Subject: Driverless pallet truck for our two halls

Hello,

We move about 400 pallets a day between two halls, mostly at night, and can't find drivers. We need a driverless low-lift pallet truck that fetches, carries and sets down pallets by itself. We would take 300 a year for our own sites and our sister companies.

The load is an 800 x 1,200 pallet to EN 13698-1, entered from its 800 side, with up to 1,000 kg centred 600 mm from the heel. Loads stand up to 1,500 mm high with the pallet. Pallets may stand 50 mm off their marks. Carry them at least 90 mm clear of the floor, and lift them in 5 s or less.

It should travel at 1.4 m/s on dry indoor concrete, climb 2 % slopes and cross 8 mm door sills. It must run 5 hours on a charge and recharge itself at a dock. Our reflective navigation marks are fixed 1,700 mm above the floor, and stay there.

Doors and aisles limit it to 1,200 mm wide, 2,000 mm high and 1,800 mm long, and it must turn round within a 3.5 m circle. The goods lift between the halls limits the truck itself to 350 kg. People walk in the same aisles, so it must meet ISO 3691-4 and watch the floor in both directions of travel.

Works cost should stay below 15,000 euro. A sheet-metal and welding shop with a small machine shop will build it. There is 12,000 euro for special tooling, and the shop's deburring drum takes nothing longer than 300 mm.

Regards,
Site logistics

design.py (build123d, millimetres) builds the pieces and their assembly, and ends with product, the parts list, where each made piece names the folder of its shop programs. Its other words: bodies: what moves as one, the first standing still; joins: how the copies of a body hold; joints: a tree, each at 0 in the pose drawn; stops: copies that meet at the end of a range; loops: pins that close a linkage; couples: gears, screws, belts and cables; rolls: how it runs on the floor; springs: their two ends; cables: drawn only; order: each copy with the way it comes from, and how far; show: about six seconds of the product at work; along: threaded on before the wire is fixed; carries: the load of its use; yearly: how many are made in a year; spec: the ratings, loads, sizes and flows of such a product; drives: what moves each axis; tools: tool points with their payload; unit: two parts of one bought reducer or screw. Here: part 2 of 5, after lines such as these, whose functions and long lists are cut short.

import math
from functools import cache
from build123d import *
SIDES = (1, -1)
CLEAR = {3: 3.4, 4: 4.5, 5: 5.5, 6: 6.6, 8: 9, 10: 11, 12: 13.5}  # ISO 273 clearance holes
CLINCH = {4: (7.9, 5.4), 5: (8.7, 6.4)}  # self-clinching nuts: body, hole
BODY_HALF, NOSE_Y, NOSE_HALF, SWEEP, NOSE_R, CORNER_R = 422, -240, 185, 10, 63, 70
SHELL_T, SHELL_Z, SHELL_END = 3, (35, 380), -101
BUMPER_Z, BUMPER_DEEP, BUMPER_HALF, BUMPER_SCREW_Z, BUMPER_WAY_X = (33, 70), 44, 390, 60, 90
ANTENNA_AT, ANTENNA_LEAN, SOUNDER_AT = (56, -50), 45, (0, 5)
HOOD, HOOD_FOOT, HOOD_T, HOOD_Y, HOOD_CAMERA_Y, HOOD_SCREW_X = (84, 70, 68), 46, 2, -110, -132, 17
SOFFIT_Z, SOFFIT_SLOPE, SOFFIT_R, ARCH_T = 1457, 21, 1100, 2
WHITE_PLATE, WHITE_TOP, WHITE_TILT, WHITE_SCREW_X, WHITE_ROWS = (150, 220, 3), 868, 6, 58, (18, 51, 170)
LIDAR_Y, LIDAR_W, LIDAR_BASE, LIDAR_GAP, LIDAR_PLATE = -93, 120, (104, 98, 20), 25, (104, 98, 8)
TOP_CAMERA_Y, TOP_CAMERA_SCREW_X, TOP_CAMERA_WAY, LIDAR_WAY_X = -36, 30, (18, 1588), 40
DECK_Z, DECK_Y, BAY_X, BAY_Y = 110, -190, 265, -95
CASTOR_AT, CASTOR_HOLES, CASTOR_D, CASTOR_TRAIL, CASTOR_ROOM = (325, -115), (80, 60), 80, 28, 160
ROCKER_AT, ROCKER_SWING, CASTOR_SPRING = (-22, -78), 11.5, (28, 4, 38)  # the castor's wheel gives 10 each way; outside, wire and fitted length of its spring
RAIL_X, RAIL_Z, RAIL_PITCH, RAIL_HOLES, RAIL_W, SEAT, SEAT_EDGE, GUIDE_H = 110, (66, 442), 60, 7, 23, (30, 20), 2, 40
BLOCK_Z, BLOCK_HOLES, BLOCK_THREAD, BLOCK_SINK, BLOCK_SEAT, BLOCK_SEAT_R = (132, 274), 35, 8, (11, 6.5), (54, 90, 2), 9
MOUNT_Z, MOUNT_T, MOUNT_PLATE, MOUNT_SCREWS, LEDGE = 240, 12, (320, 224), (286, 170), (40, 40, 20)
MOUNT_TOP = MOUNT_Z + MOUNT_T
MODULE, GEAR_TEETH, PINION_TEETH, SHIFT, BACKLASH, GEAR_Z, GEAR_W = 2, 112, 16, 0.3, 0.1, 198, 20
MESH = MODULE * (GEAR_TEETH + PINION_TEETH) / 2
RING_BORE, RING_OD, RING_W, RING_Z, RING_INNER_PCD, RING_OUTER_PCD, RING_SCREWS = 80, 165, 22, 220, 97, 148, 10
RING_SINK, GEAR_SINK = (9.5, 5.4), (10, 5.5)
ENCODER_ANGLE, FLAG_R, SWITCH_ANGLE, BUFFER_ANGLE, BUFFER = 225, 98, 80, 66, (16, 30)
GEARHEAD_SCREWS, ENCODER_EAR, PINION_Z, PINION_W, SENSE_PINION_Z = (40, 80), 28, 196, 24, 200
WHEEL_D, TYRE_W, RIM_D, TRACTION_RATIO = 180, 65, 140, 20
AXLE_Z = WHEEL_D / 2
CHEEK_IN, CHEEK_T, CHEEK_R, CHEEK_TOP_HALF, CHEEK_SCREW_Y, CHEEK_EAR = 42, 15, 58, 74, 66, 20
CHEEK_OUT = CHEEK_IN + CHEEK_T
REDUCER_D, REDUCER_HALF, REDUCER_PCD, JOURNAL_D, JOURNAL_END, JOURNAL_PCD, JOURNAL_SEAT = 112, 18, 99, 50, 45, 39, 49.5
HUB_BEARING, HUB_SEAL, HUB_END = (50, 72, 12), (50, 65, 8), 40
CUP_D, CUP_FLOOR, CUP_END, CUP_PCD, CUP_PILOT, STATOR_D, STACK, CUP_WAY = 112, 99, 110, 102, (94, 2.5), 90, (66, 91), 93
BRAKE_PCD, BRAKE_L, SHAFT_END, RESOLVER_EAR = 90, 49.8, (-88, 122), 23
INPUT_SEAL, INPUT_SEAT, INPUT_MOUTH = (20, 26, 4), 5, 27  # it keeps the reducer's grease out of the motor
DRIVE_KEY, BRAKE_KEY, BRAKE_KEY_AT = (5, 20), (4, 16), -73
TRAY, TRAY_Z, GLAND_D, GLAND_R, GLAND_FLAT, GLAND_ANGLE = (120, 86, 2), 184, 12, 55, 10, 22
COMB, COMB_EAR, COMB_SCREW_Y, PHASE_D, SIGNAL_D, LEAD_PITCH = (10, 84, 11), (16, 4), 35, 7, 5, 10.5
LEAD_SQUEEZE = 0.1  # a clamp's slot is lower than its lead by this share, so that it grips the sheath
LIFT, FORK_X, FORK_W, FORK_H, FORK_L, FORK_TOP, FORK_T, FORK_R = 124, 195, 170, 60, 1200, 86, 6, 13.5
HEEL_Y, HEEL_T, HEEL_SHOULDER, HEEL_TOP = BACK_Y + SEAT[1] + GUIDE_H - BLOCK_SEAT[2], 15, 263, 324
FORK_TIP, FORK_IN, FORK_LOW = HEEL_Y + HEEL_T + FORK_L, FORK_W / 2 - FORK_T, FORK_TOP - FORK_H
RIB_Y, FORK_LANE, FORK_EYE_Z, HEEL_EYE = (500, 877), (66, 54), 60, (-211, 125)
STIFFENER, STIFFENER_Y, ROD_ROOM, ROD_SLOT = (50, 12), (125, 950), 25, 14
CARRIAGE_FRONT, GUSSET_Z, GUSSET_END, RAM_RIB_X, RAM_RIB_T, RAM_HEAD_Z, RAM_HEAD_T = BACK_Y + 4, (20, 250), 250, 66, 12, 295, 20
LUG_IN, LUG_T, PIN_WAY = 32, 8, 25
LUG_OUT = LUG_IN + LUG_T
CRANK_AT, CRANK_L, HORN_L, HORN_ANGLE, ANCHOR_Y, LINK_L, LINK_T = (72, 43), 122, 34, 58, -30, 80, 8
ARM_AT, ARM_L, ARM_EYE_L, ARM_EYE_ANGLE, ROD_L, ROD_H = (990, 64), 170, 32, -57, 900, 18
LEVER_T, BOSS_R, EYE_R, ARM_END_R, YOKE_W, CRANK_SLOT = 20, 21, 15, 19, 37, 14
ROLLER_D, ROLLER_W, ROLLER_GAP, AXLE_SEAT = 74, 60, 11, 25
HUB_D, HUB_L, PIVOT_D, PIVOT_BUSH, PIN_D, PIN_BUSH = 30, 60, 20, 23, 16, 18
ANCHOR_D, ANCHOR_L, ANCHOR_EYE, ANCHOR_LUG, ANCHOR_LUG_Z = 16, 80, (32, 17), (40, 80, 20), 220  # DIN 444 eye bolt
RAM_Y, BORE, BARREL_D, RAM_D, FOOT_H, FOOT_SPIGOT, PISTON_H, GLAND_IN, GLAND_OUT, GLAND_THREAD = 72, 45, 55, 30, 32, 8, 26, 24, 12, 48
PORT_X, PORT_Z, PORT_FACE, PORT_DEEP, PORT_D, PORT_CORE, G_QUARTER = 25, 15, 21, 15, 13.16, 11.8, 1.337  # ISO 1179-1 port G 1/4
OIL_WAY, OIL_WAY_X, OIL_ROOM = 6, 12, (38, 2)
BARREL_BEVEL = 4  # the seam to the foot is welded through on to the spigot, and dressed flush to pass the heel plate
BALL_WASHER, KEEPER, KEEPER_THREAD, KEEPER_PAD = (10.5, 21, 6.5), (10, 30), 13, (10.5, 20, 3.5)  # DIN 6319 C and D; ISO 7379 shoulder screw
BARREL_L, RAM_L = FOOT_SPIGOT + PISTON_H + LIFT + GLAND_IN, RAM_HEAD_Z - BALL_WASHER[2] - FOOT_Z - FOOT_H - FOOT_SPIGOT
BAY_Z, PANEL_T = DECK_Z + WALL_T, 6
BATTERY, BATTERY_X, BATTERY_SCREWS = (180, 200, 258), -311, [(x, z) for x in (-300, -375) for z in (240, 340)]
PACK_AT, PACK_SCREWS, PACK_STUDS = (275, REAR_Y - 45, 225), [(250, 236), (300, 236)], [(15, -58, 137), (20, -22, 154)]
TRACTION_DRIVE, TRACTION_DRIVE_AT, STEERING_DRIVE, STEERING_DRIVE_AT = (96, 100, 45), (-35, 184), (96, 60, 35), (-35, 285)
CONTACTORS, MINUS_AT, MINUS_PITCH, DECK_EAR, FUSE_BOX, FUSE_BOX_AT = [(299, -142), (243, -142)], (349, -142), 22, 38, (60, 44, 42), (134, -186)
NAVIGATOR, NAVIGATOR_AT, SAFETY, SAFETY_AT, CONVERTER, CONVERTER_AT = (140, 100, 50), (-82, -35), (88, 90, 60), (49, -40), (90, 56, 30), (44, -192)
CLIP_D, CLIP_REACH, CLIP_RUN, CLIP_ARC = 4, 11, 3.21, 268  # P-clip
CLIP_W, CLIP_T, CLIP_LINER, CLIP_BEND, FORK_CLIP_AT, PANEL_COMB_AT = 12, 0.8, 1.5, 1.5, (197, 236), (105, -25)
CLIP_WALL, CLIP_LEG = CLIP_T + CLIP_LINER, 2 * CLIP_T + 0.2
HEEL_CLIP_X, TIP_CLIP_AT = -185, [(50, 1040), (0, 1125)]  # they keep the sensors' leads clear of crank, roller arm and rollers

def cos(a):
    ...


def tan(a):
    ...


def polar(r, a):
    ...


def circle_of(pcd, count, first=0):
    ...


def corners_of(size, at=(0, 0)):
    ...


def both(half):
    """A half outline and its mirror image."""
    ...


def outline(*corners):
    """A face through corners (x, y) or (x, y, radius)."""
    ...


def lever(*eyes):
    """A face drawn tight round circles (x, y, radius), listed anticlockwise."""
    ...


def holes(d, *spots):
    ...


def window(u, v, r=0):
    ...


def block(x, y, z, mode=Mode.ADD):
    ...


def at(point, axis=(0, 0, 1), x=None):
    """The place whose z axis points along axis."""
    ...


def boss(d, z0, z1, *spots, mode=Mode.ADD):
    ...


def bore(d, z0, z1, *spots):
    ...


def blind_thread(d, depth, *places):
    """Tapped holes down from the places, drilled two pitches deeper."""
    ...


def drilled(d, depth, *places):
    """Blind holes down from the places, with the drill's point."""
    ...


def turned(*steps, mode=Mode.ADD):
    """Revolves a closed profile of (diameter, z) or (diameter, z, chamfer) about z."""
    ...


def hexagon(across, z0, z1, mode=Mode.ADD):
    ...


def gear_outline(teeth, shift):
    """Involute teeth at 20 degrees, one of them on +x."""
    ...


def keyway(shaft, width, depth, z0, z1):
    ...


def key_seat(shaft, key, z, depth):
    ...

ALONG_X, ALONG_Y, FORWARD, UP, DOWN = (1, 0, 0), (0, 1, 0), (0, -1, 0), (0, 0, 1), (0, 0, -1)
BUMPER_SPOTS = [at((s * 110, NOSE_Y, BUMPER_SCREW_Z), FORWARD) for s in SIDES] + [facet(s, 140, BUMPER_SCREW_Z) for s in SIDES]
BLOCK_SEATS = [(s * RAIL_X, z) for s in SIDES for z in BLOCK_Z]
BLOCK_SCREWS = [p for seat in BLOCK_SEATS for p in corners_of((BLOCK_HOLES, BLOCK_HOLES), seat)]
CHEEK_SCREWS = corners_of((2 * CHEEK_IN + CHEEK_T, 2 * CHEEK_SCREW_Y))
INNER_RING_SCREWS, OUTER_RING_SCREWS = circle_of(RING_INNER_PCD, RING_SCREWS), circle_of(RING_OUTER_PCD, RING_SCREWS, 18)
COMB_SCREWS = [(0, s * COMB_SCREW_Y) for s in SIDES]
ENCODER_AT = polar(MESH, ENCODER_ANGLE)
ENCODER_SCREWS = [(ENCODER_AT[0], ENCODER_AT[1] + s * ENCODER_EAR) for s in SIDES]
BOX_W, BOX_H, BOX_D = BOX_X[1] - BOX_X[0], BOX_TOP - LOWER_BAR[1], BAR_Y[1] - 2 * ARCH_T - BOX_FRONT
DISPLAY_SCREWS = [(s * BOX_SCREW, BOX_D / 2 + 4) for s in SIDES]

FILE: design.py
def make_fork_stiffener():
    with BuildPart() as bar:
        Box(STIFFENER[0], STIFFENER_Y[1] - STIFFENER_Y[0], STIFFENER[1])
    return bar.part


FORK_CLIP_SCREWS = [(s * (FORK_CLIP_AT[0] + CLIP_REACH), FORK_CLIP_AT[1]) for s in SIDES]


@cache
def heel_blank():
    inner, outer = FORK_X - FORK_W / 2 - 1, FORK_X + FORK_W / 2
    notch = [(FORK_X - ROD_ROOM, FORK_TOP), (FORK_X - ROD_ROOM, FORK_TOP + 8, 5), (FORK_X + ROD_ROOM, FORK_TOP + 8, 5), (FORK_X + ROD_ROOM, FORK_TOP)]
    with BuildPart() as plate:
        with BuildSketch(Plane.XZ):
            add(outline(*both([(inner, FORK_TOP - 30, 8), (inner, FORK_TOP), *notch, (outer, FORK_TOP), (outer, HEEL_SHOULDER, 8), (150, HEEL_TOP, 30)])))
            holes(18, HEEL_EYE)  # M18 x 1
            holes(5, *FORK_CLIP_SCREWS, (HEEL_CLIP_X + CLIP_REACH, FORK_CLIP_AT[1]))
            holes(16, *[(x, z - up) for x, z in PACK_SCREWS if x < outer for up in (0, LIFT)])  # for the key that undoes the pack, with the forks down or up
        extrude(amount=-HEEL_T)
    return plate.part


def make_heel_plate():
    """The guide blocks' seats and holes are cut after welding."""
    with BuildPart() as plate:
        add(heel_blank())
        with BuildSketch(Plane.XZ):
            with Locations(*BLOCK_SEATS):
                RectangleRounded(*BLOCK_SEAT[:2], BLOCK_SEAT_R)
        extrude(amount=-BLOCK_SEAT[2], mode=Mode.SUBTRACT)
        with Locations(*[at((x, HEEL_T, z), ALONG_Y) for x, z in BLOCK_SCREWS]):
            CounterBoreHole(CLEAR[6] / 2, BLOCK_SINK[0] / 2, BLOCK_SINK[1])
    return plate.part


def make_heel_gusset():
    """Its tongue runs into the fork, between top and stiffener."""
    (low, high), floor, roof = GUSSET_Z, FORK_LOW + STIFFENER[1], FORK_TOP - FORK_T
    with BuildPart() as gusset:
        with BuildSketch(Plane.YZ):
            add(outline((CARRIAGE_FRONT, low, 23), (HEEL_Y - 8, low, 20), (STIFFENER_Y[0] - 4, floor, 10), (GUSSET_END, floor), (GUSSET_END, roof), (HEEL_Y, roof), (HEEL_Y, high), (CARRIAGE_FRONT, high, 4)))
            holes(PIVOT_D, CRANK_AT)
        extrude(amount=LUG_T / 2, both=True)
    return gusset.part


def make_ram_rib():
    with BuildPart() as rib:
        with BuildSketch(Plane.YZ):
            add(outline((HEEL_Y - 15, 70), (HEEL_Y, 70), (HEEL_Y, RAM_HEAD_Z), (CARRIAGE_FRONT, RAM_HEAD_Z), (CARRIAGE_FRONT, RAM_HEAD_Z - 90, 40)))
        extrude(amount=RAM_RIB_T / 2, both=True)
    return rib.part


def make_ram_head():
    half = RAM_RIB_X + RAM_RIB_T + 2
    with BuildPart() as head:
        with BuildSketch():
            add(outline(*both([(half, CARRIAGE_FRONT, 4), (half, HEEL_Y)])))
            holes(CLEAR[10], (0, RAM_Y))
        extrude(amount=RAM_HEAD_T)
    return head.part


# ---------------------------------------------------------------- lift linkage
HUB_GRIP = 0.05


def make_pivot_hub():
    """Pressed into the middle of its lever."""
    d = HUB_D + HUB_GRIP
    with BuildPart() as hub:
        turned((PIVOT_BUSH, -HUB_L / 2, 0.5), (d, -HUB_L / 2, 0.8), (d, HUB_L / 2, 0.8), (PIVOT_BUSH, HUB_L / 2, 0.5))
    return hub.part


def make_bell_crank():
    horn = polar(HORN_L, HORN_ANGLE)
    with BuildPart() as crank:
        with BuildSketch(Plane.YZ):
            add(lever((0, 0, BOSS_R), (*horn, EYE_R), (-CRANK_L, 0, EYE_R)))
            holes(HUB_D, (0, 0))
            holes(PIN_BUSH, horn, (-CRANK_L, 0))
        extrude(amount=LEVER_T / 2, both=True)
    return crank.part


def make_roller_arm():
    eye = polar(ARM_EYE_L, ARM_EYE_ANGLE)
    with BuildPart() as arm:
        with BuildSketch(Plane.YZ):
            add(lever((0, 0, BOSS_R), (*eye, EYE_R), (ARM_L, 0, ARM_END_R)))
            holes(HUB_D, (0, 0))
            holes(PIN_BUSH, eye)
            holes(AXLE_SEAT, (ARM_L, 0))
        extrude(amount=LEVER_T / 2, both=True)
    return arm.part


def make_link():
    with BuildPart() as link:
        with BuildSketch(Plane.YZ):
            add(lever((0, 0, EYE_R), (0, LINK_L, EYE_R)))
            holes(PIN_D, (0, 0), (0, LINK_L))
        extrude(amount=LINK_T / 2, both=True)
    return link.part


CIRCLIPS = {PIVOT_D: (19, 1.3, 1.2), PIN_D: (15.2, 1.1, 1)}  # DIN 471: groove diameter, groove width, ring thickness
END_PLAY, FIT, TIGHT, PIN_SEAT = {PIVOT_D: 0.6, PIN_D: 0.3}, 0.04, 0.04, 7  # the pivot pins allow for welded lugs
AXLE_NECK = ROLLER_GAP + ROLLER_W + 0.4


def headed_pin(d, grip):
    """Pressed into the first lug under its head, so that it is the bush that turns."""
    groove, width, _ = CIRCLIPS[d]
    neck = -grip - END_PLAY[d]
    with BuildPart() as pin:
        turned((0, 3), (d + 4, 3, 0.5), (d + 4, 0), (d + TIGHT, 0), (d + TIGHT, -PIN_SEAT), (d - FIT, -PIN_SEAT), (d - FIT, neck), (groove, neck), (groove, neck - width), (d - FIT, neck - width),
               (d - FIT, neck - width - 2.5, 0.8), (0, neck - width - 2.5))
    return pin.part


def make_pivot_pin():
    return headed_pin(PIVOT_D, 2 * LUG_OUT)


def make_joint_pin():
    return headed_pin(PIN_D, YOKE_W)


def make_roller_axle():
    groove, width, _ = CIRCLIPS[PIVOT_D]
    neck = AXLE_NECK
    half = [(AXLE_SEAT + 0.05, ROLLER_GAP, 0.8), (PIVOT_D, ROLLER_GAP), (PIVOT_D, neck), (groove, neck), (groove, neck + width), (PIVOT_D, neck + width), (PIVOT_D, neck + width + 2, 0.5), (0, neck + width + 2)]
    with BuildPart() as axle:
        turned(*half, *[(s[0], -s[1], *s[2:]) for s in half[::-1]])
    return axle.part


def make_pull_rod():
    """One of the two flat bars that pull each roller arm."""
    with BuildPart() as rod:
        with BuildSketch(Plane.YZ) as side:
            Rectangle(ROD_L, ROD_H, align=(Align.MIN, Align.CENTER))
            with Locations((0, 0), (ROD_L, 0)):
                Circle(EYE_R)
            fillet([v for v in side.vertices() if abs(abs(v.Y) - ROD_H / 2) < 0.01], 40)
            holes(PIN_D, (0, 0), (ROD_L, 0))
        extrude(amount=LINK_T / 2, both=True)
    return rod.part


# ---------------------------------------------------------------- lift cylinder
PORT = at((PORT_X, 0, PORT_Z), ALONG_X)


@cache
def cylinder_foot_blank():
    with BuildPart() as blank:
        turned((0, 0), (BARREL_D, 0, 0.5), (BARREL_D, FOOT_H, 1.5), (BORE - 0.1, FOOT_H), (BORE - 0.1, FOOT_H + FOOT_SPIGOT, 0.8), (0, FOOT_H + FOOT_SPIGOT))
    return blank.part


def make_cylinder_foot():
    with BuildPart() as foot:
        add(cylinder_foot_blank())
        bore(OIL_ROOM[0], FOOT_H + FOOT_SPIGOT - OIL_ROOM[1], FOOT_H + FOOT_SPIGOT)  # lets the oil under the piston where it rests
        bore(PORT_FACE, 0, BARREL_D / 2, PORT)  # the elbow's O-ring seals on this spot face
        bore(PORT_D, -12, 0, PORT)
        drilled(PORT_CORE, PORT_DEEP, PORT)
        bore(OIL_WAY, PORT_Z, FOOT_H + FOOT_SPIGOT, (OIL_WAY_X, 0))
        blind_thread(8, KEEPER_THREAD + 2, at((0, 0, 0), DOWN))
    return foot.part


GLAND_THREAD_L, VENT_Z = 18, BARREL_L - GLAND_IN - 3


def make_cylinder_barrel():
    with BuildPart() as barrel:
        turned((BORE, 0), (BARREL_D, 0, BARREL_BEVEL), (BARREL_D, BARREL_L), (GLAND_THREAD, BARREL_L), (GLAND_THREAD, BARREL_L - GLAND_THREAD_L), (BORE + 1.5, BARREL_L - GLAND_THREAD_L),
               (BORE + 1.5, BARREL_L - GLAND_THREAD_L - 3), (BORE, BARREL_L - GLAND_THREAD_L - 5))
        bore(2, -8, 0, at((-BARREL_D / 2, 0, VENT_Z), (-1, 0, 0)))  # breather for the rod side
    return barrel.part


GLAND_GRIP, WIPER, SPANNER_HOLES, SPANNER_DEEP = 15, (RAM_D, 40, 7), circle_of(47, 2), 5


def make_cylinder_gland():
    with BuildPart() as gland:
        turned((RAM_D, -GLAND_IN, 1), (BORE - 0.2, -GLAND_IN, 0.5), (BORE - 0.2, -GLAND_GRIP), (GLAND_THREAD, -GLAND_GRIP, 1), (GLAND_THREAD, -4), (BORE, -4), (BORE, 0),
               (BARREL_D, 0), (BARREL_D, GLAND_OUT, 1), (WIPER[1], GLAND_OUT, 0.5), (WIPER[1], GLAND_OUT - WIPER[2]), (RAM_D, GLAND_OUT - WIPER[2]))
        drilled(4, SPANNER_DEEP, *[(*p, GLAND_OUT) for p in SPANNER_HOLES])
    return gland.part


SEAL_GROOVE, GUIDE_GROOVE = (35, 6, 14), (42, 17, 22.6)


def make_ram():
    piston = BORE - 0.5
    grooves = [step for d, low, high in (SEAL_GROOVE, GUIDE_GROOVE) for step in ((piston, low), (d, low), (d, high), (piston, high))]
    with BuildPart() as ram:
        turned((0, 0), (piston, 0, 1), *grooves, (piston, PISTON_H, 0.5), (RAM_D - 0.08, PISTON_H), (RAM_D - 0.08, RAM_L, 1.5), (0, RAM_L))
        blind_thread(8, KEEPER_THREAD + 2, (0, 0, RAM_L))
    return ram.part


# ---------------------------------------------------------------- steering
RING_SEAT, MOUNT_BORE, GEARHEAD_PILOT, ENCODER_PILOT = RING_Z + RING_W - MOUNT_Z, 130, 50, 40
STEER_SWITCHES, STEER_BUFFERS = [polar(FLAG_R, s * SWITCH_ANGLE) for s in SIDES], [polar(FLAG_R, s * BUFFER_ANGLE) for s in SIDES]


def make_drive_plate():
    x, y = MOUNT_PLATE[0] / 2, MOUNT_PLATE[1] / 2
    with BuildPart() as plate:
        with BuildSketch():
            add(outline((-x, -y, 8), (-126, -y, 20), (-112, -128, 12), (-68, -128, 12), (-54, -y, 20), (x, -y, 8), (x, y, 8), (-x, y, 8)))
            holes(MOUNT_BORE, (0, 0))
            holes(GEARHEAD_PILOT, (MESH, 0))
            holes(ENCODER_PILOT, ENCODER_AT)
            holes(CLEAR[12], *corners_of(MOUNT_SCREWS))
            holes(5, *OUTER_RING_SCREWS)
            holes(12, *STEER_SWITCHES)  # M12 x 1
            holes(BUFFER[0] + 0.3, *STEER_BUFFERS)
            holes(6, *corners_of(GEARHEAD_SCREWS, (MESH, 0)))
            holes(4, *ENCODER_SCREWS)
        extrude(amount=MOUNT_T)
        bore(RING_OD, 0, RING_SEAT)
    return plate.part


def make_steering_stop():
    """The flag screw's head meets it ten degrees past the steering's range."""
    with BuildPart() as stop:
        boss(BUFFER[0], -BUFFER[1], 0)
    return stop.part


def tip_diameter(teeth, shift):
    return MODULE * (teeth + 2 + 2 * shift)


@cache
def steering_gear_blank():
    step = RING_Z - GEAR_Z
    with BuildPart() as blank:
        turned((70, 0, 2), (tip_diameter(GEAR_TEETH, -SHIFT), 0), (tip_diameter(GEAR_TEETH, -SHIFT), GEAR_W), (112, GEAR_W), (112, step), (RING_BORE - 0.02, step), (RING_BORE - 0.02, step + 3, 0.5), (70, step + 3, 1))
    return blank.part


def make_steering_gear():
    with BuildPart() as gear:
        add(steering_gear_blank())
        extrude(gear_outline(GEAR_TEETH, -SHIFT), 2 * GEAR_W, mode=Mode.INTERSECT)
        bore(8, 0, GEAR_W, (-FLAG_R, 0), *CHEEK_SCREWS)
        with Locations(*[at((*p, 0), DOWN) for p in INNER_RING_SCREWS]):
            CounterBoreHole(CLEAR[5] / 2, GEAR_SINK[0] / 2, GEAR_SINK[1])
    return gear.part


PINION_BORE, SENSE_BORE, SENSE_W, SENSE_HUB = 14, 10, 16, 26


@cache
def steering_pinion_blank():
    with BuildPart() as blank:
        turned((PINION_BORE, 0, 0.5), (tip_diameter(PINION_TEETH, SHIFT), 0), (tip_diameter(PINION_TEETH, SHIFT), PINION_W), (PINION_BORE, PINION_W, 0.5))
    return blank.part


def make_steering_pinion():
    with BuildPart() as pinion:
        add(steering_pinion_blank())
        extrude(gear_outline(PINION_TEETH, SHIFT), PINION_W, mode=Mode.INTERSECT)
        keyway(PINION_BORE, DRIVE_KEY[0], 2.3, 0, PINION_W)
    return pinion.part


@cache
def encoder_pinion_blank():
    with BuildPart() as blank:
        turned((SENSE_BORE, 0), (tip_diameter(PINION_TEETH, SHIFT), 0), (tip_diameter(PINION_TEETH, SHIFT), SENSE_W), (24, SENSE_W), (24, SENSE_HUB, 0.5), (SENSE_BORE, SENSE_HUB, 0.5))
    return blank.part


SET_SCREW = at((12, 0, SENSE_HUB - 5), ALONG_X)


def make_encoder_pinion():
    with BuildPart() as pinion:
        add(encoder_pinion_blank())
        extrude(gear_outline(PINION_TEETH, SHIFT), SENSE_HUB, mode=Mode.INTERSECT)
        bore(4, -12, 0, SET_SCREW)
    return pinion.part


# ---------------------------------------------------------------- traction drive; z runs along the axle, y is up
CHEEK_TOP, CHEEK_BORE, CHEEK_NOTCH = GEAR_Z - AXLE_Z, 22, TRAY_Z - AXLE_Z
TRAY_THREADS = [at((s * COMB_SCREW_Y, CHEEK_NOTCH, CHEEK_T / 2), ALONG_Y) for s in SIDES]
GLANDS = [Rot(0, 0, k * GLAND_ANGLE) * at((0, GLAND_R, CUP_WAY), ALONG_Y) for k in (1, 0, -1)]
CUP_SCREWS, BRAKE_SCREWS, JOURNAL_SCREWS, REDUCER_SCREWS = circle_of(CUP_PCD, 4, 45), circle_of(BRAKE_PCD, 3, 90), circle_of(JOURNAL_PCD, 6), circle_of(REDUCER_PCD, 6)


def cheek_outline(stock=0):
    notch = [(TRAY[1] / 2 + 3, CHEEK_TOP + stock), (TRAY[1] / 2 + 3, CHEEK_NOTCH, 3)]
    return outline(*both([(CHEEK_R, -CHEEK_R, CHEEK_R - 1), (CHEEK_R, CHEEK_TOP - CHEEK_EAR, 1), (CHEEK_TOP_HALF, CHEEK_TOP - CHEEK_EAR), (CHEEK_TOP_HALF, CHEEK_TOP + stock), *notch]))


@cache
def cheek():
    """Screwed on from below by its ears, so that wheel, motor and brake come down as one."""
    with BuildPart() as plate:
        with BuildSketch():
            add(cheek_outline())
            holes(CHEEK_BORE, (0, 0))
        extrude(amount=CHEEK_T)
        bore(JOURNAL_D, 0, JOURNAL_END - CHEEK_IN)
        with Locations(*[(*p, CHEEK_T) for p in JOURNAL_SCREWS]):
            CounterBoreHole(CLEAR[5] / 2, 10 / 2, CHEEK_OUT - JOURNAL_SEAT)
        bore(CLEAR[8], -CHEEK_EAR, 0, *[at((s * CHEEK_SCREW_Y, CHEEK_TOP, CHEEK_T / 2), ALONG_Y) for s in SIDES])
        blind_thread(5, 9, *TRAY_THREADS)
    return plate.part


def make_motor_cheek():
    with BuildPart() as plate:
        add(cheek())
        with Locations(at((0, 0, JOURNAL_END - CHEEK_IN), DOWN)):
            CounterSinkHole(INPUT_SEAL[1] / 2, INPUT_MOUTH / 2, INPUT_SEAT, 60)
        bore(CUP_PILOT[0], CHEEK_T - CUP_PILOT[1], CHEEK_T)
        bore(5, 0, CHEEK_T, *CUP_SCREWS)
    return plate.part


def make_brake_cheek():
    with BuildPart() as plate:
        add(cheek())
        bore(5, 0, CHEEK_T, *BRAKE_SCREWS)
    return plate.part


COMB_X = CHEEK_IN + CHEEK_T / 2
COMB_SLOTS = [(k * LEAD_PITCH, SIGNAL_D if k % 2 else PHASE_D) for k in range(-2, 3)]


def make_lead_tray():
    """It bridges the cheeks, and keeps the leads off the tyre."""
    with BuildPart() as tray:
        with BuildSketch():
            RectangleRounded(*TRAY[:2], 3)
            holes(CLEAR[5], *corners_of((2 * COMB_X, 2 * COMB_SCREW_Y)))
        extrude(amount=TRAY[2])
    return tray.part


def make_lead_clamp():
    (thick, long, high), (ear, ear_t) = COMB, COMB_EAR
    with BuildPart() as clamp:
        with BuildSketch(Plane.YZ):
            add(outline(*both([(long / 2, 0), (long / 2, ear_t), (long / 2 - ear + 2, ear_t, 1), (long / 2 - ear + 2, high, 2)])))
            for y, d in COMB_SLOTS:
                with Locations((y, 0)):
                    SlotOverall(2 * d * (1 - LEAD_SQUEEZE), d, rotation=90, mode=Mode.SUBTRACT)
        extrude(amount=thick / 2, both=True)
        bore(CLEAR[5], 0, ear_t, *COMB_SCREWS)
    return clamp.part


BEARING_OUT, BEARING_GRIP, RIM_FLANGE = HUB_END - HUB_SEAL[2], 0.02, 3  # N7 seats
HUB_SEAT, TYRE_GRIP, COVER_FLANGE = HUB_BEARING[1] - BEARING_GRIP, 0.1, TYRE_W / 2 + 0.5
RIM_KNURL = (-15, 10)  # it stands 0.2 proud, and keys the tyre's band whatever its bore


def make_wheel_hub():
    half, rim = TYRE_W / 2, RIM_D + 2 * RIM_FLANGE
    with BuildPart() as hub:
        turned((HUB_SEAL[1], -HUB_END, 0.5), (84, -HUB_END, 0.5), (84, -half - RIM_FLANGE), (rim, -half - RIM_FLANGE, 0.5), (rim, -half), (RIM_D + TYRE_GRIP, -half), (RIM_D + TYRE_GRIP, half - 0.3, 1.5),
               (REDUCER_D, half - 0.3, 1), (REDUCER_D, -REDUCER_HALF), (HUB_SEAT, -REDUCER_HALF, 0.5), (HUB_SEAT, -BEARING_OUT), (HUB_SEAL[1], -BEARING_OUT))
        bore(6, -HUB_END, 0, *REDUCER_SCREWS)
    return hub.part


def make_hub_cover():
    """Its flange keeps the tyre on the hub."""
    half, rim = TYRE_W / 2, RIM_D + 2 * RIM_FLANGE
    with BuildPart() as cover:
        turned((HUB_SEAT, REDUCER_HALF, 0.5), (REDUCER_D - 0.08, REDUCER_HALF, 1), (REDUCER_D - 0.08, COVER_FLANGE), (rim, COVER_FLANGE), (rim, half + RIM_FLANGE, 0.5), (84, half + RIM_FLANGE), (84, HUB_END, 0.5),
               (HUB_SEAL[1], HUB_END, 0.5), (HUB_SEAL[1], BEARING_OUT), (HUB_SEAT, BEARING_OUT))
        with Locations(*[(*p, half + RIM_FLANGE) for p in REDUCER_SCREWS]):
            CounterBoreHole(CLEAR[6] / 2, 11 / 2, half + RIM_FLANGE - BEARING_OUT)
    return cover.part


MOTOR_BEARING, TAIL_BEARING, ROTOR_BORE = (15, 32, 9), (12, 28, 8), 22
PRELOAD_RING = (22.5, 27.6, 1.5)
TAIL_AT = PRELOAD_RING[2] - JOURNAL_END
SEAL_LAND = (JOURNAL_END + INPUT_SEAT - INPUT_SEAL[2], STACK[0] - 5)  # it stands higher than the drive key, which so passes under the lip


def make_motor_cup():
    mouth, seat = CHEEK_OUT - CUP_PILOT[1] + 0.3, CUP_FLOOR + MOTOR_BEARING[2]
    with BuildPart() as cup:
        turned((STATOR_D + 0.05, mouth, 0.4), (CUP_PILOT[0] - 0.1, mouth, 0.4), (CUP_PILOT[0] - 0.1, CHEEK_OUT), (CUP_D, CHEEK_OUT, 0.5), (CUP_D, CUP_END, 1), (27, CUP_END), (27, seat),
               (MOTOR_BEARING[1] - BEARING_GRIP, seat), (MOTOR_BEARING[1] - BEARING_GRIP, CUP_FLOOR, 0.5), (STATOR_D - 4, CUP_FLOOR), (STATOR_D - 4, STACK[1]), (STATOR_D + 0.05, STACK[1]))
        bore(CLEAR[5], CHEEK_OUT, CUP_END, *CUP_SCREWS)
        bore(3, CUP_FLOOR, CUP_END, *circle_of(2 * RESOLVER_EAR, 2))
        with Locations(*GLANDS):  # a flat and a gland for each phase
            block((-12, 12), (CUP_WAY - CUP_END, GLAND_FLAT), (0, 2), Mode.SUBTRACT)
        bore(GLAND_D, -16, 0, *GLANDS)
    return cup.part


@cache
def motor_shaft_blank():
    tail, seat = TAIL_AT + TAIL_BEARING[2], CUP_FLOOR + MOTOR_BEARING[2] + 1
    with BuildPart() as shaft:
        turned((0, SHAFT_END[0]), (TAIL_BEARING[0], SHAFT_END[0], 0.5), (TAIL_BEARING[0], tail), (PINION_BORE, tail), (PINION_BORE, 22), (18, 22, 0.5),
               (18, SEAL_LAND[0] - 3), *[(INPUT_SEAL[0], z) for z in SEAL_LAND], (26, SEAL_LAND[1], 0.5), (26, STACK[0]),
               (ROTOR_BORE - 0.04, STACK[0]), (ROTOR_BORE - 0.04, STACK[1] + 2, 0.5), (19, STACK[1] + 2), (19, CUP_FLOOR), (MOTOR_BEARING[0], CUP_FLOOR), (MOTOR_BEARING[0], seat, 0.5), (8, seat), (8, SHAFT_END[1], 0.5), (0, SHAFT_END[1]))
    return shaft.part


KEY_SEATS = [(PINION_BORE, DRIVE_KEY, 0, 3), (TAIL_BEARING[0], BRAKE_KEY, BRAKE_KEY_AT, 2.5)]  # DIN 6885: shaft, key, place, depth


def make_motor_shaft():
    with BuildPart() as shaft:
        add(motor_shaft_blank())
        for seat in KEY_SEATS:
            key_seat(*seat)
    return shaft.part


# ---------------------------------------------------------------- standard parts
def shank(d, length):
    turned((0, 0), (d, 0), (d, -length, 0.1 * d), (0, -length))


@cache
def cap_screw(d, length):
    head = {3: 5.5, 4: 7, 5: 8.5, 6: 10, 8: 13, 10: 16, 12: 18}[d]
    with BuildPart() as screw:
        shank(d, length)
        turned((0, 0), (head, 0), (head, d, 0.08 * d), (0, d))
        hexagon(0.8 * d, 0.45 * d, d, Mode.SUBTRACT)
    return screw.part


@cache
def button_screw(d, length):
    head, high = {4: (7.6, 2.2), 5: (9.5, 2.75), 6: (10.5, 3.3)}[d]
    with BuildPart() as screw:
        shank(d, length)
        turned((0, 0), (head, 0), (head, 0.15 * high), (0.85 * head, 0.6 * high), (0.5 * head, high), (0, high))
        hexagon(0.6 * d, 0.35 * high, high, Mode.SUBTRACT)
    return screw.part


@cache
def make_keeper_screw():
    d, length = KEEPER
    with BuildPart() as screw:
        turned((0, -KEEPER_THREAD), (8, -KEEPER_THREAD, 0.8), (8, -2.8), (6.25, -2.8), (6.25, 0), (d - 0.02, 0), (d - 0.02, length), (16, length), (16, length + 7, 0.6), (0, length + 7))
        hexagon(5, length + 2.8, length + 7, Mode.SUBTRACT)
    return screw.part


def make_anchor_bolt():
    eye, wide = ANCHOR_EYE
    with BuildPart() as bolt:  # the eye's pin lies along x
        turned((0, 0), (ANCHOR_D, 0), (ANCHOR_D, ANCHOR_L, 1.5), (0, ANCHOR_L))
        boss(eye, -wide / 2, wide / 2, at((0, 0, 0), ALONG_X))
        bore(PIN_D + 0.05, -wide, wide, at((0, 0, 0), ALONG_X))
    return bolt.part


def make_cable_gland():
    with BuildPart() as gland:
        turned((0, -8), (GLAND_D, -8), (GLAND_D, 5.5), (16.7, 5.5), (16.7, 17), (GLAND_D, 22), (0, 22))
        hexagon(15, 0, 3.5)
        bore(PHASE_D, -8, 22)
    return gland.part


def grub_screw(d, length):
    with BuildPart() as screw:
        shank(d, length)
        hexagon(d / 2, -0.4 * length, 0, Mode.SUBTRACT)
    return screw.part


@cache
def nut(d, across, high):
    with BuildPart() as part:
        hexagon(across, 0, high)
        bore(d, 0, high)
    return part.part


@cache
def ring(inner, outer, high):
    with BuildPart() as part:
        boss(outer, 0, high)
        bore(inner, 0, high)
    return part.part


@cache
def grommet(hole, length):
    with BuildPart() as part:
        turned((hole - 4, -length), (hole, -length, 0.5), (hole, 0), (hole + 4, 0), (hole + 4, 1.5, 0.7), (hole - 4, 1.5, 0.7))
    return part.part

@cache
def clip_band():
    """The lead runs along y."""
    r, b, end = CLIP_D / 2 + CLIP_LINER + CLIP_T / 2, CLIP_BEND + CLIP_T / 2, CLIP_REACH + 6
    loop, leg = CLIP_D / 2 + CLIP_WALL, CLIP_LEG - CLIP_T / 2
    fall = math.degrees(math.asin((loop - leg - b) / (r + b)))
    knee = (r + b) * cos(fall)
    with BuildPart() as band:
        with BuildLine(Plane.XZ) as path:
            Line((end, CLIP_T / 2), (0, CLIP_T / 2))
            CenterArc((0, loop), r, -90, -270 - fall)
            CenterArc((knee, leg + b), b, 180 - fall, 90 + fall)
            Line((knee, leg), (end, leg))
        with BuildSketch(at((end, 0, CLIP_T / 2), (-1, 0, 0))):
            Rectangle(CLIP_W, CLIP_T)
        sweep(path=path.line)
        bore(5.3, -1, CLIP_LEG + 1, (CLIP_REACH, 0))
        fillet(band.edges().filter_by(Axis.Z).group_by(Axis.X)[-1], 0.4 * CLIP_W)
    return band.part


@cache
def clip_liner():
    with BuildPart() as liner:
        with BuildSketch(Plane.YZ) as channel:
            add(outline(*both([(CLIP_W / 2 + 1.2, -0.8), (CLIP_W / 2 + 1.2, CLIP_WALL)])))
            window((-CLIP_W / 2 - 0.05, CLIP_W / 2 + 0.05), (-0.05, CLIP_T + 0.05))
            window((2 - CLIP_W / 2, CLIP_W / 2 - 2), (-1.1, 0.1))
        extrude(amount=CLIP_RUN)
        revolve(channel.sketch, axis=Axis((0, 0, CLIP_D / 2 + CLIP_WALL), ALONG_Y), revolution_arc=CLIP_ARC)
        split(bisect_by=Plane.XY)  # the screw presses the lips flat
    return liner.part


@cache
def clinch_nut(d):
    body, neck = CLINCH[d]
    with BuildPart() as part:
        turned((d, -0.9), (neck, -0.9), (neck, 0), (body, 0), (body, 2), (d, 2))
    return part.part


@cache
def stud(d, length):
    with BuildPart() as part:
        boss(d, 0, length)
    return part.part


@cache
def bearing_ring(size, outer):
    """One ring of a sealed ball bearing."""
    d, od, w = size
    part_line = d + 0.32 * (od - d)
    with BuildPart() as half:
        turned(*([(od, 0, 0.3), (od, w, 0.3), (part_line + 0.5, w), (part_line + 0.5, 0)] if outer else [(d, 0), (d, w), (part_line, w), (part_line, 0)]))
    return half.part


@cache
def circlip(d):
    groove, _, t = CIRCLIPS[d]
    with BuildPart() as clip:
        with BuildSketch():
            with Locations((0, 0.5)):
                Circle(groove / 2 + 2)
            with Locations((0, -groove / 2 - 1)):
                RectangleRounded(11, 5.4, 1)
            holes(groove, (0, 0))
            window((-1.7, 1.7), (-groove, 0))
            holes(1.7, (3.5, -groove / 2 - 1.5), (-3.5, -groove / 2 - 1.5))
        extrude(amount=t)
    return clip.part


def make_pivot_bush():
    with BuildPart() as bush:
        turned((PIVOT_D, -20), (PIVOT_BUSH, -20, 0.3), (PIVOT_BUSH, 0), (30, 0), (30, 1.5), (PIVOT_D, 1.5, 0.4))
    return bush.part


@cache
def key(size):
    with BuildPart() as part:
        with BuildSketch():
            SlotOverall(size[1], size[0])
        extrude(amount=size[0])
    return part.part


@cache
def lip_seal(size):
    d, od, w = size
    wall = min(1.5, 0.15 * (od - d))
    with BuildPart() as seal:
        turned((od, 0, 0.3), (od, w), (d + wall, w), (d, 0.3 * w), (d + wall + 0.5, 0.15 * w), (d + 2 * wall + 1, 0.75 * w), (od - 2 * wall, 0.75 * w), (od - 2 * wall, 0))
    return seal.part


def make_piston_seal():
    d = SEAL_GROOVE[0]
    with BuildPart() as seal:
        turned((d, 7), (BORE - 0.4, 7), (BORE + 1.2, 1.2), (BORE - 1.2, 0), (d + 7, 0), (d + 5, 3.2), (d + 3, 0), (d, 0))
    return seal.part


def make_guide_ring():
    with BuildPart() as band:
        add(ring(GUIDE_GROOVE[0], BORE - 0.06, 5.5))
        block((0, BORE), (-1, 1), (0, 5.5), Mode.SUBTRACT)
    return band.part


ROLLER_BEARING = (20, 47, 14)


def make_load_roller():
    seat, w = ROLLER_BEARING[1] - BEARING_GRIP, ROLLER_BEARING[2]
    with BuildPart() as roller:
        turned((seat, 0), (ROLLER_D, 0, 2), (ROLLER_D, ROLLER_W, 2), (seat, ROLLER_W), (seat, ROLLER_W - w), (40, ROLLER_W - w), (40, w), (seat, w))
    return roller.part


def rail_section(play):
    w, n, h = RAIL_W / 2 + play, 8.3 + play, 22
    return Plane.YZ * outline(*both([(w, -play), (w, 0.45 * h), (n, 0.58 * h), (n, 0.68 * h), (w, 0.8 * h), (w, 0.95 * h + play), (w - 1.1, h + play)]))


def make_guide_rail():
    with BuildPart() as rail:
        extrude(rail_section(0), (RAIL_Z[1] - RAIL_Z[0]) / 2, both=True)
        with Locations((0, 0, 22)):
            with GridLocations(RAIL_PITCH, 1, RAIL_HOLES, 1):
                CounterBoreHole(7 / 2, 11 / 2, 9)
    return rail.part


def make_guide_block():
    with BuildPart() as carriage:
        block((-29, 29), (-24, 24), (5.5, GUIDE_H))
        block((-42, 42), (-23.3, 23.3), (5.5, GUIDE_H - 2))
        extrude(rail_section(0.1), 42, both=True, mode=Mode.SUBTRACT)
        bore(6, GUIDE_H - BLOCK_THREAD, GUIDE_H, *corners_of((BLOCK_HOLES, BLOCK_HOLES)))
    return carriage.part


def make_castor_plate():
    with BuildPart() as plate:
        with BuildSketch():
            RectangleRounded(100, 85, 10)
            holes(CLEAR[8], *corners_of(CASTOR_HOLES))
        extrude(amount=-5)
        turned((0, -5), (66, -5), (66, -10), (16, -10), (16, -12.1), (30, -12.1), (30, -15), (0, -15))
    return plate.part


CASTOR_AXLE, ROCKER_STOP, CASTOR_SPRING_AT = (CASTOR_TRAIL, CASTOR_D / 2 - DECK_Z), (ROCKER_AT[0], ROCKER_AT[1] + 30), (ROCKER_AT[0] - 4, ROCKER_AT[1] + 40)


def make_castor_fork():
    (y, z), wall = ROCKER_AT, CASTOR_SPRING_AT[0] - CASTOR_SPRING[2]
    with BuildPart() as fork:
        with BuildSketch(Plane.YZ):
            add(outline((wall - 5, -16), (wall - 5, -54, 5), (y - 8, z - 12, 10), (y + 14, z - 12, 10), (10, -30, 10), (10, -16)))
            holes(20, ROCKER_STOP)
        extrude(amount=31.3, both=True)
        block((-26.3, 26.3), (wall, 20), (-21, -DECK_Z), Mode.SUBTRACT)
        boss(66, -17, -10.05)
        bore(16.1, -12, -10)
        bore(30.2, -15.1, -12)
        boss(10, -31.3, 31.3, at((0, y, z), ALONG_X))
    return fork.part


def make_castor_rocker():
    y, z = CASTOR_SPRING_AT
    with BuildPart() as rocker:
        with BuildSketch(Plane.YZ):
            add(lever((*ROCKER_AT, 11), (*CASTOR_AXLE, 12), (ROCKER_AT[0], z + 7, 7)))
            holes(10.1, ROCKER_AT)
        extrude(amount=26, both=True)
        block((-21, 21), (-60, 60), (0, -DECK_Z), Mode.SUBTRACT)
        block((-21, 21), (y, y + 5), (z - 14, z + 14))  # the spring bears on it
        boss(12, -26, 26, at((0, *CASTOR_AXLE), ALONG_X))
        boss(8, 26, 31, *[at((0, *ROCKER_STOP), (s, 0, 0)) for s in SIDES])
    return rocker.part


def make_castor_wheel():
    with BuildPart() as wheel:
        turned((12.1, -20.8), (28, -20.8), (32, -14), (54, -14), (58, -20), (CASTOR_D, -20, 3), (CASTOR_D, 20, 3), (58, 20), (54, 14), (32, 14), (28, 20.8), (12.1, 20.8))
    return wheel.part


def slewing_track(play):
    mid = 124 + play
    return [(mid, RING_W), (mid, RING_W / 2 + 6), (mid + 12, RING_W / 2), (mid, RING_W / 2 - 6), (mid, 0)]


def make_slewing_outer_ring():
    with BuildPart() as outer:
        turned((RING_OD, 0, 1), (RING_OD, RING_W, 1), *slewing_track(0.3))
        with Locations(*[at((*p, 0), DOWN) for p in OUTER_RING_SCREWS]):
            CounterBoreHole(CLEAR[5] / 2, RING_SINK[0] / 2, RING_SINK[1])
    return outer.part


def make_slewing_inner_ring():
    with BuildPart() as inner:
        turned((RING_BORE, 0, 1), (RING_BORE, RING_W, 1), *slewing_track(0))
        bore(5, 0, RING_W, *INNER_RING_SCREWS)
    return inner.part


def make_steering_gearhead():
    with BuildPart() as head:
        with BuildSketch():
            RectangleRounded(60, 94, 6)
            holes(CLEAR[6], *corners_of(GEARHEAD_SCREWS))
        extrude(amount=8)
        turned((0, -26), (GEARHEAD_PILOT - 0.04, -26, 1), (GEARHEAD_PILOT - 0.04, 0), (60, 0), (60, 72), (0, 72))
        bore(17.2, -26, 10)
        bore(24.2, -16.1, -5.9)
    return head.part


def make_steering_motor():
    with BuildPart() as motor:
        block((-30, 30), (-30, 30), (72, 178))
        chamfer(motor.edges().filter_by(Axis.Z), 6)
        boss(54, 178, 190)
        block((30, 42), (-20, -2), (152, 170))  # power and encoder sockets
        block((30, 42), (2, 20), (152, 170))
    return motor.part


STEER_SHAFT_END = PINION_Z + 0.5 - MOUNT_TOP


def make_steering_shaft():
    shoulder = PINION_Z + PINION_W - MOUNT_TOP
    with BuildPart() as shaft:
        turned((0, STEER_SHAFT_END), (PINION_BORE - 0.01, STEER_SHAFT_END, 0.5), (PINION_BORE - 0.01, shoulder), (17, shoulder), (17, -16), (24, -16), (24, -6), (17, -6), (17, 9), (0, 9))
        key_seat(PINION_BORE, DRIVE_KEY, shoulder - PINION_W / 2, 3)
        bore(5, STEER_SHAFT_END, STEER_SHAFT_END + 13)
    return shaft.part


def make_steering_encoder():
    with BuildPart() as encoder:
        with BuildSketch():
            SlotOverall(2 * ENCODER_EAR + 12, 30, rotation=90)
            Circle(22)
            holes(CLEAR[4], (0, ENCODER_EAR), (0, -ENCODER_EAR))
        extrude(amount=3)
        turned((0, -20), (25, -20, 1), (25, -5), (ENCODER_PILOT - 0.05, -5, 0.5), (ENCODER_PILOT - 0.05, 3), (38, 3), (38, 38, 2), (12, 38), (12, 48), (0, 48))
        bore(SENSE_BORE + 0.1, -20, 5)
        bore(15.1, -12.1, -5.9)
    return encoder.part


def make_encoder_shaft():
    end = SENSE_PINION_Z + 2 - MOUNT_TOP
    with BuildPart() as shaft:
        turned((0, end), (SENSE_BORE - 0.02, end, 0.5), (SENSE_BORE - 0.02, -12), (15, -12), (15, -6), (SENSE_BORE - 0.02, -6), (SENSE_BORE - 0.02, 4), (0, 4))
        block((4, 6), (-5, 5), (end, -24), Mode.SUBTRACT)
    return shaft.part


def make_tyre():
    half = TYRE_W / 2
    with BuildPart() as tyre:
        turned((RIM_D, -half), (RIM_D + 8, -half), (WHEEL_D, 3 - half, 3), (WHEEL_D, half - 3, 3), (RIM_D + 8, half), (RIM_D, half))
    return tyre.part


THROW, CAM_D, DISC_W, DISC_GAP, OUTPUT_PINS, OUTPUT_PIN_D, PIN_CIRCLE = 1.5, 34, 14.4, 0.2, circle_of(59, 6, 30), 12, 86.6


def make_reducer_ring():
    with BuildPart() as part:
        turned((PIN_CIRCLE, -REDUCER_HALF), (REDUCER_D - 0.04, -REDUCER_HALF, 1), (REDUCER_D - 0.04, REDUCER_HALF, 1), (PIN_CIRCLE, REDUCER_HALF))
        bore(CLEAR[6], -REDUCER_HALF, REDUCER_HALF, *REDUCER_SCREWS)
    return part.part


def make_reducer_carrier():
    shoulder, room = BEARING_OUT - HUB_BEARING[2] - 0.1, DISC_W + 2 * DISC_GAP  # the hub has 0.2 of end play
    with BuildPart() as carrier:
        boss(OUTPUT_PIN_D, -room, room, *OUTPUT_PINS)
        for s in SIDES:
            turned(*[(c[0], s * c[1], *c[2:]) for c in ((20, room), (20, JOURNAL_END), (JOURNAL_D, JOURNAL_END, 0.8), (JOURNAL_D, shoulder), (55, shoulder), (55, 17.5), (82, 17.5), (82, room))])
            bore(5, s * (JOURNAL_END - 12), s * JOURNAL_END, *JOURNAL_SCREWS)
        bore(TAIL_BEARING[1], -JOURNAL_END, TAIL_AT + TAIL_BEARING[2] + 0.5)
    return carrier.part


def make_reducer_disc():
    with BuildPart() as disc:
        with BuildSketch():
            Circle(PIN_CIRCLE / 2 - THROW - 0.2)
            holes(CAM_D + 0.1, (0, 0))
            holes(OUTPUT_PIN_D + 2 * THROW + 0.2, *OUTPUT_PINS)
        extrude(amount=DISC_W / 2, both=True)
    return disc.part


def make_reducer_cam():
    with BuildPart() as cam:
        for s in SIDES:
            boss(CAM_D, 0, s * (DISC_W + DISC_GAP), (s * THROW, 0))
        bore(PINION_BORE, -REDUCER_HALF, REDUCER_HALF)
        keyway(PINION_BORE, DRIVE_KEY[0], 2.3, -REDUCER_HALF, REDUCER_HALF)
    return cam.part


def make_traction_stator():
    with BuildPart() as stator:
        turned((58, STACK[0]), (62, STACK[0]), (62, STACK[0] - 7, 2), (82, STACK[0] - 7, 2), (82, STACK[0]), (STATOR_D, STACK[0]), (STATOR_D, STACK[1]), (82, STACK[1]), (82, STACK[1] + 6, 2), (62, STACK[1] + 6, 2), (62, STACK[1]), (58, STACK[1]))
        with PolarLocations(29, 12):
            block((-2, 2), (-1.2, 1.2), STACK, Mode.SUBTRACT)
    return stator.part


def make_traction_rotor():
    with BuildPart() as rotor:
        turned((ROTOR_BORE, STACK[0], 0.5), (56.8, STACK[0]), (56.8, STACK[1]), (ROTOR_BORE, STACK[1]))
        with PolarLocations(28.4, 10):
            block((-2.5, 1), (-1, 1), STACK, Mode.SUBTRACT)
    return rotor.part


def make_traction_encoder():
    with BuildPart() as encoder:
        with BuildSketch(Plane.XY.offset(CUP_END)):
            SlotOverall(2 * RESOLVER_EAR + 9, 12)
            holes(CLEAR[3], *circle_of(2 * RESOLVER_EAR, 2))
        extrude(amount=2)
        turned((0, CUP_END), (36, CUP_END), (36, CUP_END + 14, 1.5), (0, CUP_END + 14))
        bore(21, CUP_END, SHAFT_END[1] + 0.5)
    return encoder.part


def make_brake_body():
    with BuildPart() as brake:
        turned((25, 0), (103, 0), (103, 6), (25, 6))
        turned((25, 12.3), (102, 12.3), (102, 18), (103, 18), (103, BRAKE_L, 1), (62, BRAKE_L), (62, BRAKE_L - 2), (25, BRAKE_L - 2))
        boss(9, 6, 13, *BRAKE_SCREWS)
        bore(CLEAR[5], 0, BRAKE_L, *BRAKE_SCREWS)
    return brake.part


def make_brake_disc():
    with BuildPart() as disc:
        turned((TAIL_BEARING[0], 6.15), (78, 6.15), (78, 12.15), (24, 12.15), (24, 26), (TAIL_BEARING[0], 26))
        keyway(TAIL_BEARING[0], BRAKE_KEY[0], 1.8, 0, 26)
    return disc.part


@cache
def barrel_sensor(d, length):
    """Its face is at z = 0, its plug at the far end."""
    with BuildPart() as sensor:
        turned((0, 0), (d, 0, 0.5), (d, length), (8, length), (8, length + 6), (0, length + 6))
    return sensor.part


def make_power_pack():
    with BuildPart() as pack:
        block((-50, 50), (-45, 45), (-20, 20))  # manifold with check, relief and lowering valves
        turned((0, -98), (84, -98, 8), (84, -20), (0, -20))  # tank
        turned((0, 20), (80, 20), (80, 128), (74, 128), (74, 142, 4), (0, 142))  # motor
        boss(30, 0, 42, at((22, -45, 0), FORWARD))  # lowering valve's coil
        boss(34, 70, 125, (15, -52))  # starter solenoid
        for x, y, z in PACK_STUDS:  # plus on the solenoid, minus on the motor
            boss(8, z - 12, z, (x, y))
        boss(16, 20, 38, (37, 34))  # filler
        bore(8, -16, 0, *PACK_SPOTS)
        bore(PORT_D, -13, 0, PACK_PORT)
    return pack.part


PACK_PORT, PACK_SPOTS = at((-35, -45, 0), FORWARD), [at((x - PACK_AT[0], 45, z - PACK_AT[2]), ALONG_Y) for x, z in PACK_SCREWS]
BATTERY_SPOTS = [at((x - BATTERY_X, 0, z - BAY_Z), ALONG_Y) for x, z in BATTERY_SCREWS]


def make_oil_elbow():
    with BuildPart() as elbow:  # screwed in along -z, its hose leaves along +y
        boss(PORT_D, -9, 0)
        boss(19, 0, 4)  # lock nut and washer over the O-ring
        block((-8.5, 8.5), (-8.5, 8.5), (4, 26))
        boss(17, 8.5, 30, at((0, 0, 18), ALONG_Y))
        bore(6, -9, 20)
        bore(6, -3, 30, at((0, 0, 18), ALONG_Y))
    return elbow.part


def make_battery():
    wide, deep, high = BATTERY
    with BuildPart() as battery:
        block((-wide / 2, wide / 2), (-deep, 0), (0, high))
        chamfer(battery.edges(), 9)
        block((-45, 45), (-deep / 2 - 22, -deep / 2 + 22), (high - 14, high), Mode.SUBTRACT)  # recessed handle
        block((-45, 45), (-deep / 2 - 5, -deep / 2 + 5), (high - 6, high - 1))
        block((wide / 2, wide / 2 + 14), (-deep + 12, -deep + 56), (170, 198))  # power socket
        boss(14, 0, 10, at((wide / 2, -deep + 34, 220), ALONG_X))  # CAN socket of its protection board
        bore(8, -14, 0, *BATTERY_SPOTS)
    return battery.part


def sockets(size, count, rows=1):
    """Rows of sockets on the side of a case that faces -y."""
    return [at(((k - (count - 1) / 2) * (size[0] - 8) / count, -size[1] / 2, size[2] * (row + 1) / (rows + 1)), FORWARD) for row in range(rows) for k in range(count)]


def lid_sockets(size, count):
    return [Pos((k - (count - 1) / 2) * (size[0] - 8) / count, 12 - size[1] / 2, size[2]) for k in range(count)]


def cased_unit(size, ears, ports, fins=0):
    """An electrical unit on a flat foot, with ears for M4 screws, sockets and cooling fins."""
    x, y, z = size
    reach = [max(size[k] / 2, *[abs(e[k]) + 6 for e in ears]) for k in (0, 1)]
    with BuildPart() as unit:
        with BuildSketch():
            RectangleRounded(2 * reach[0], 2 * reach[1], 3)
            holes(CLEAR[4], *ears)
        extrude(amount=2)
        block((-x / 2, x / 2), (-y / 2, y / 2), (2, z))
        chamfer(unit.edges().group_by(Axis.Z)[-1], 2)
        for k in range(fins):
            with Locations(((k - (fins - 1) / 2) * (x - 16) / fins, 0)):
                block((-2, 2), (22 - y / 2, y / 2), (z - 5, z), Mode.SUBTRACT)
        with Locations(*ports):
            block((-6, 6), (-5.5, 5.5), (-3, 0), Mode.SUBTRACT)
    return unit.part


def drive_ears(size):
    return corners_of((size[0] + 14, size[1] - 20))


NAVIGATOR_SOCKETS, SAFETY_SOCKETS, CONVERTER_SOCKETS, FUSE_SOCKETS = sockets(NAVIGATOR, 8, 2), sockets(SAFETY, 6, 3), sockets(CONVERTER, 4), sockets(FUSE_BOX, 3, 2)
TRACTION_SOCKETS, STEERING_SOCKETS = lid_sockets(TRACTION_DRIVE, 7), lid_sockets(STEERING_DRIVE, 5)


def make_traction_drive():
    return cased_unit(TRACTION_DRIVE, drive_ears(TRACTION_DRIVE), TRACTION_SOCKETS, 8)


def make_steering_drive():
    return cased_unit(STEERING_DRIVE, drive_ears(STEERING_DRIVE), STEERING_SOCKETS, 8)


def make_navigation_controller():
    return cased_unit(NAVIGATOR, circle_of(NAVIGATOR[0] + 14, 2), NAVIGATOR_SOCKETS, 12)


def make_safety_controller():
    return cased_unit(SAFETY, circle_of(SAFETY[1] + 14, 2, 90), SAFETY_SOCKETS)


def make_converter():
    return cased_unit(CONVERTER, circle_of(CONVERTER[0] + 14, 2), CONVERTER_SOCKETS, 8)


def make_fuse_box():
    return cased_unit(FUSE_BOX, circle_of(FUSE_BOX[0] + 14, 2), FUSE_SOCKETS)


def deck_foot(width):
    extrude(outline(*[(x, y, 4) for x, y in both([(width / 2, -DECK_EAR - 7), (width / 2, DECK_EAR + 7)])]), 2)
    bore(CLEAR[5], 0, 2, (0, DECK_EAR), (0, -DECK_EAR))


def make_contactor():
    with BuildPart() as contactor:
        deck_foot(30)
        boss(40, 2, 42)
        block((-20, 20), (-27, 27), (42, 66))
        boss(8, 66, 80, (0, 15), (0, -15))
    return contactor.part


def make_minus_bar():
    with BuildPart() as bar:
        deck_foot(30)
        block((-15, 15), (-31, 31), (2, 22))
        boss(8, 22, 38, *[(0, k * MINUS_PITCH) for k in (-1, 0, 1)])
    return bar.part


def make_bumper():
    low, high = BUMPER_Z
    end = NOSE_Y + (BUMPER_HALF - NOSE_HALF) * tan(SWEEP)
    back = both([(BUMPER_HALF, end), (NOSE_HALF, NOSE_Y, NOSE_R)])
    front = [(-BUMPER_HALF, end - BUMPER_DEEP + 6), (0, end - BUMPER_DEEP + 6 - BUMPER_HALF * tan(12), 1800), (BUMPER_HALF, end - BUMPER_DEEP + 6)]
    with BuildPart() as bumper:
        with BuildSketch(Plane.XY.offset(low)):
            add(outline(*front, *back))
        extrude(amount=high - low)
        nose = [e for e in bumper.edges() if abs(e.tangent_at(0.5).X) > 0.9 and e.center().Y < NOSE_Y + max(abs(e.center().X) - NOSE_HALF, 0) * tan(SWEEP) - 20]
        fillet(nose, 14)
        bore(6, 0, 12, *BUMPER_SPOTS)
    return bumper.part


def make_stop_body():
    with BuildPart() as body:
        turned((0, -40), (20, -40), (20, -16), (22, -16), (22, 0), (30, 0), (30, 11, 1), (18.2, 11), (18.2, -10), (0, -10))
        bore(24.2, 2.5, 9.5)
    return body.part


def make_stop_head():
    with BuildPart() as head:
        turned((0, -4), (18, -4), (18, 7.5), (24, 7.5), (24, 9.5), (18, 9.5), (18, 17), (38, 17), (41, 20), (41, 39, 2), (30, 39), (28, 38), (0, 38))
    return head.part


def make_isolator():
    with BuildPart() as switch:
        turned((0, -45), (36, -45, 2), (36, -SHELL_T), (22, -SHELL_T), (22, 14, 1), (0, 14))
        block((-10, 10), (-4, 4), (14, 26))
    return switch.part


PANEL_DEEP = 24


def panel_body():
    turned((0, -PANEL_DEEP), (22, -PANEL_DEEP), (22, 0), (28, 0), (28, 7, 1.5), (0, 7))


def make_sounder():
    with BuildPart() as sounder:
        panel_body()
        bore(3, 4, 7, *circle_of(12, 6))
    return sounder.part


def make_reset_button():
    with BuildPart() as button:
        panel_body()
        bore(19, 6, 7)
    return button.part


def make_key_switch():
    with BuildPart() as switch:
        panel_body()
        block((-1, 1), (-4, 4), (0, 7), Mode.SUBTRACT)
    return switch.part


def panel_socket(pins, d):
    with BuildPart() as socket:
        panel_body()
        bore(18, 3, 7)
        bore(d, -5, 3, *circle_of(10, pins))
    return socket.part


def make_antenna():
    with BuildPart() as antenna:
        turned((0, -12), (8, -12), (8, 0), (13, 0), (13, 10), (10, 12), (10, 38), (0, 38))
        with Locations((0, 0, 38)):
            Sphere(6.5)
        with Locations(Pos(0, 0, 38) * Rot(0, ANTENNA_LEAN, 0)):
            Cone(6, 4.5, 134, align=(Align.CENTER, Align.CENTER, Align.MIN))
    return antenna.part


def make_hood_camera():
    with BuildPart() as camera:
        block((-27, 27), (-18, 18), (0, 58))
        fillet(camera.edges().filter_by(Axis.Z), 6)
        boss(26, 0, 5, at((0, -18, 32), FORWARD))
        bore(18, 2, 5, at((0, -18, 32), FORWARD))
        bore(4, 0, 8, (HOOD_SCREW_X, 0), (-HOOD_SCREW_X, 0))
    return camera.part


def make_top_camera():
    with BuildPart() as camera:
        block((-49, 49), (-10, 12), (0, 3))
        block((-52, 52), (-13, 13), (3, 24))
        block((-40, -14), (-13, -11), (13, 23), Mode.SUBTRACT)
        bore(6, -3, 0, at((-25, -13, 8), FORWARD), at((24, -13, 18), FORWARD))
        bore(4, 0, 9, (TOP_CAMERA_SCREW_X, 0), (-TOP_CAMERA_SCREW_X, 0))
    return camera.part


def make_top_camera_glass():
    with BuildPart() as glass:
        block((-40, -14), (-13, -11), (13, 23))
    return glass.part


def make_pallet_camera():
    with BuildPart() as camera:
        with BuildSketch():
            RectangleRounded(2 * WHITE_SCREW_X + 14, 20, 5)
            holes(4, (WHITE_SCREW_X, 0), (-WHITE_SCREW_X, 0))
        extrude(amount=-6)
        block((-42, 42), (-22, 22), (-32, 0))
        bore(18, -32, -29, (20, 0), (-20, 0))
    return camera.part


def make_touch_panel():
    half = BOX_W / 2 - 6
    with BuildPart() as screen:
        block((-half, half), (6, BOX_D), (14, BOX_H - ARCH_T))
        block((-half + 10, half - 10), (BOX_D - 1, BOX_D), (28, BOX_H - 16), Mode.SUBTRACT)
        bore(4, BOX_H - ARCH_T - 8, BOX_H, *DISPLAY_SCREWS)
    return screen.part


def lidar_plan(shrink):
    half = LIDAR_W / 2 - shrink
    return outline(*both([(half, -half, 26 - shrink), (half, half, 12)]))
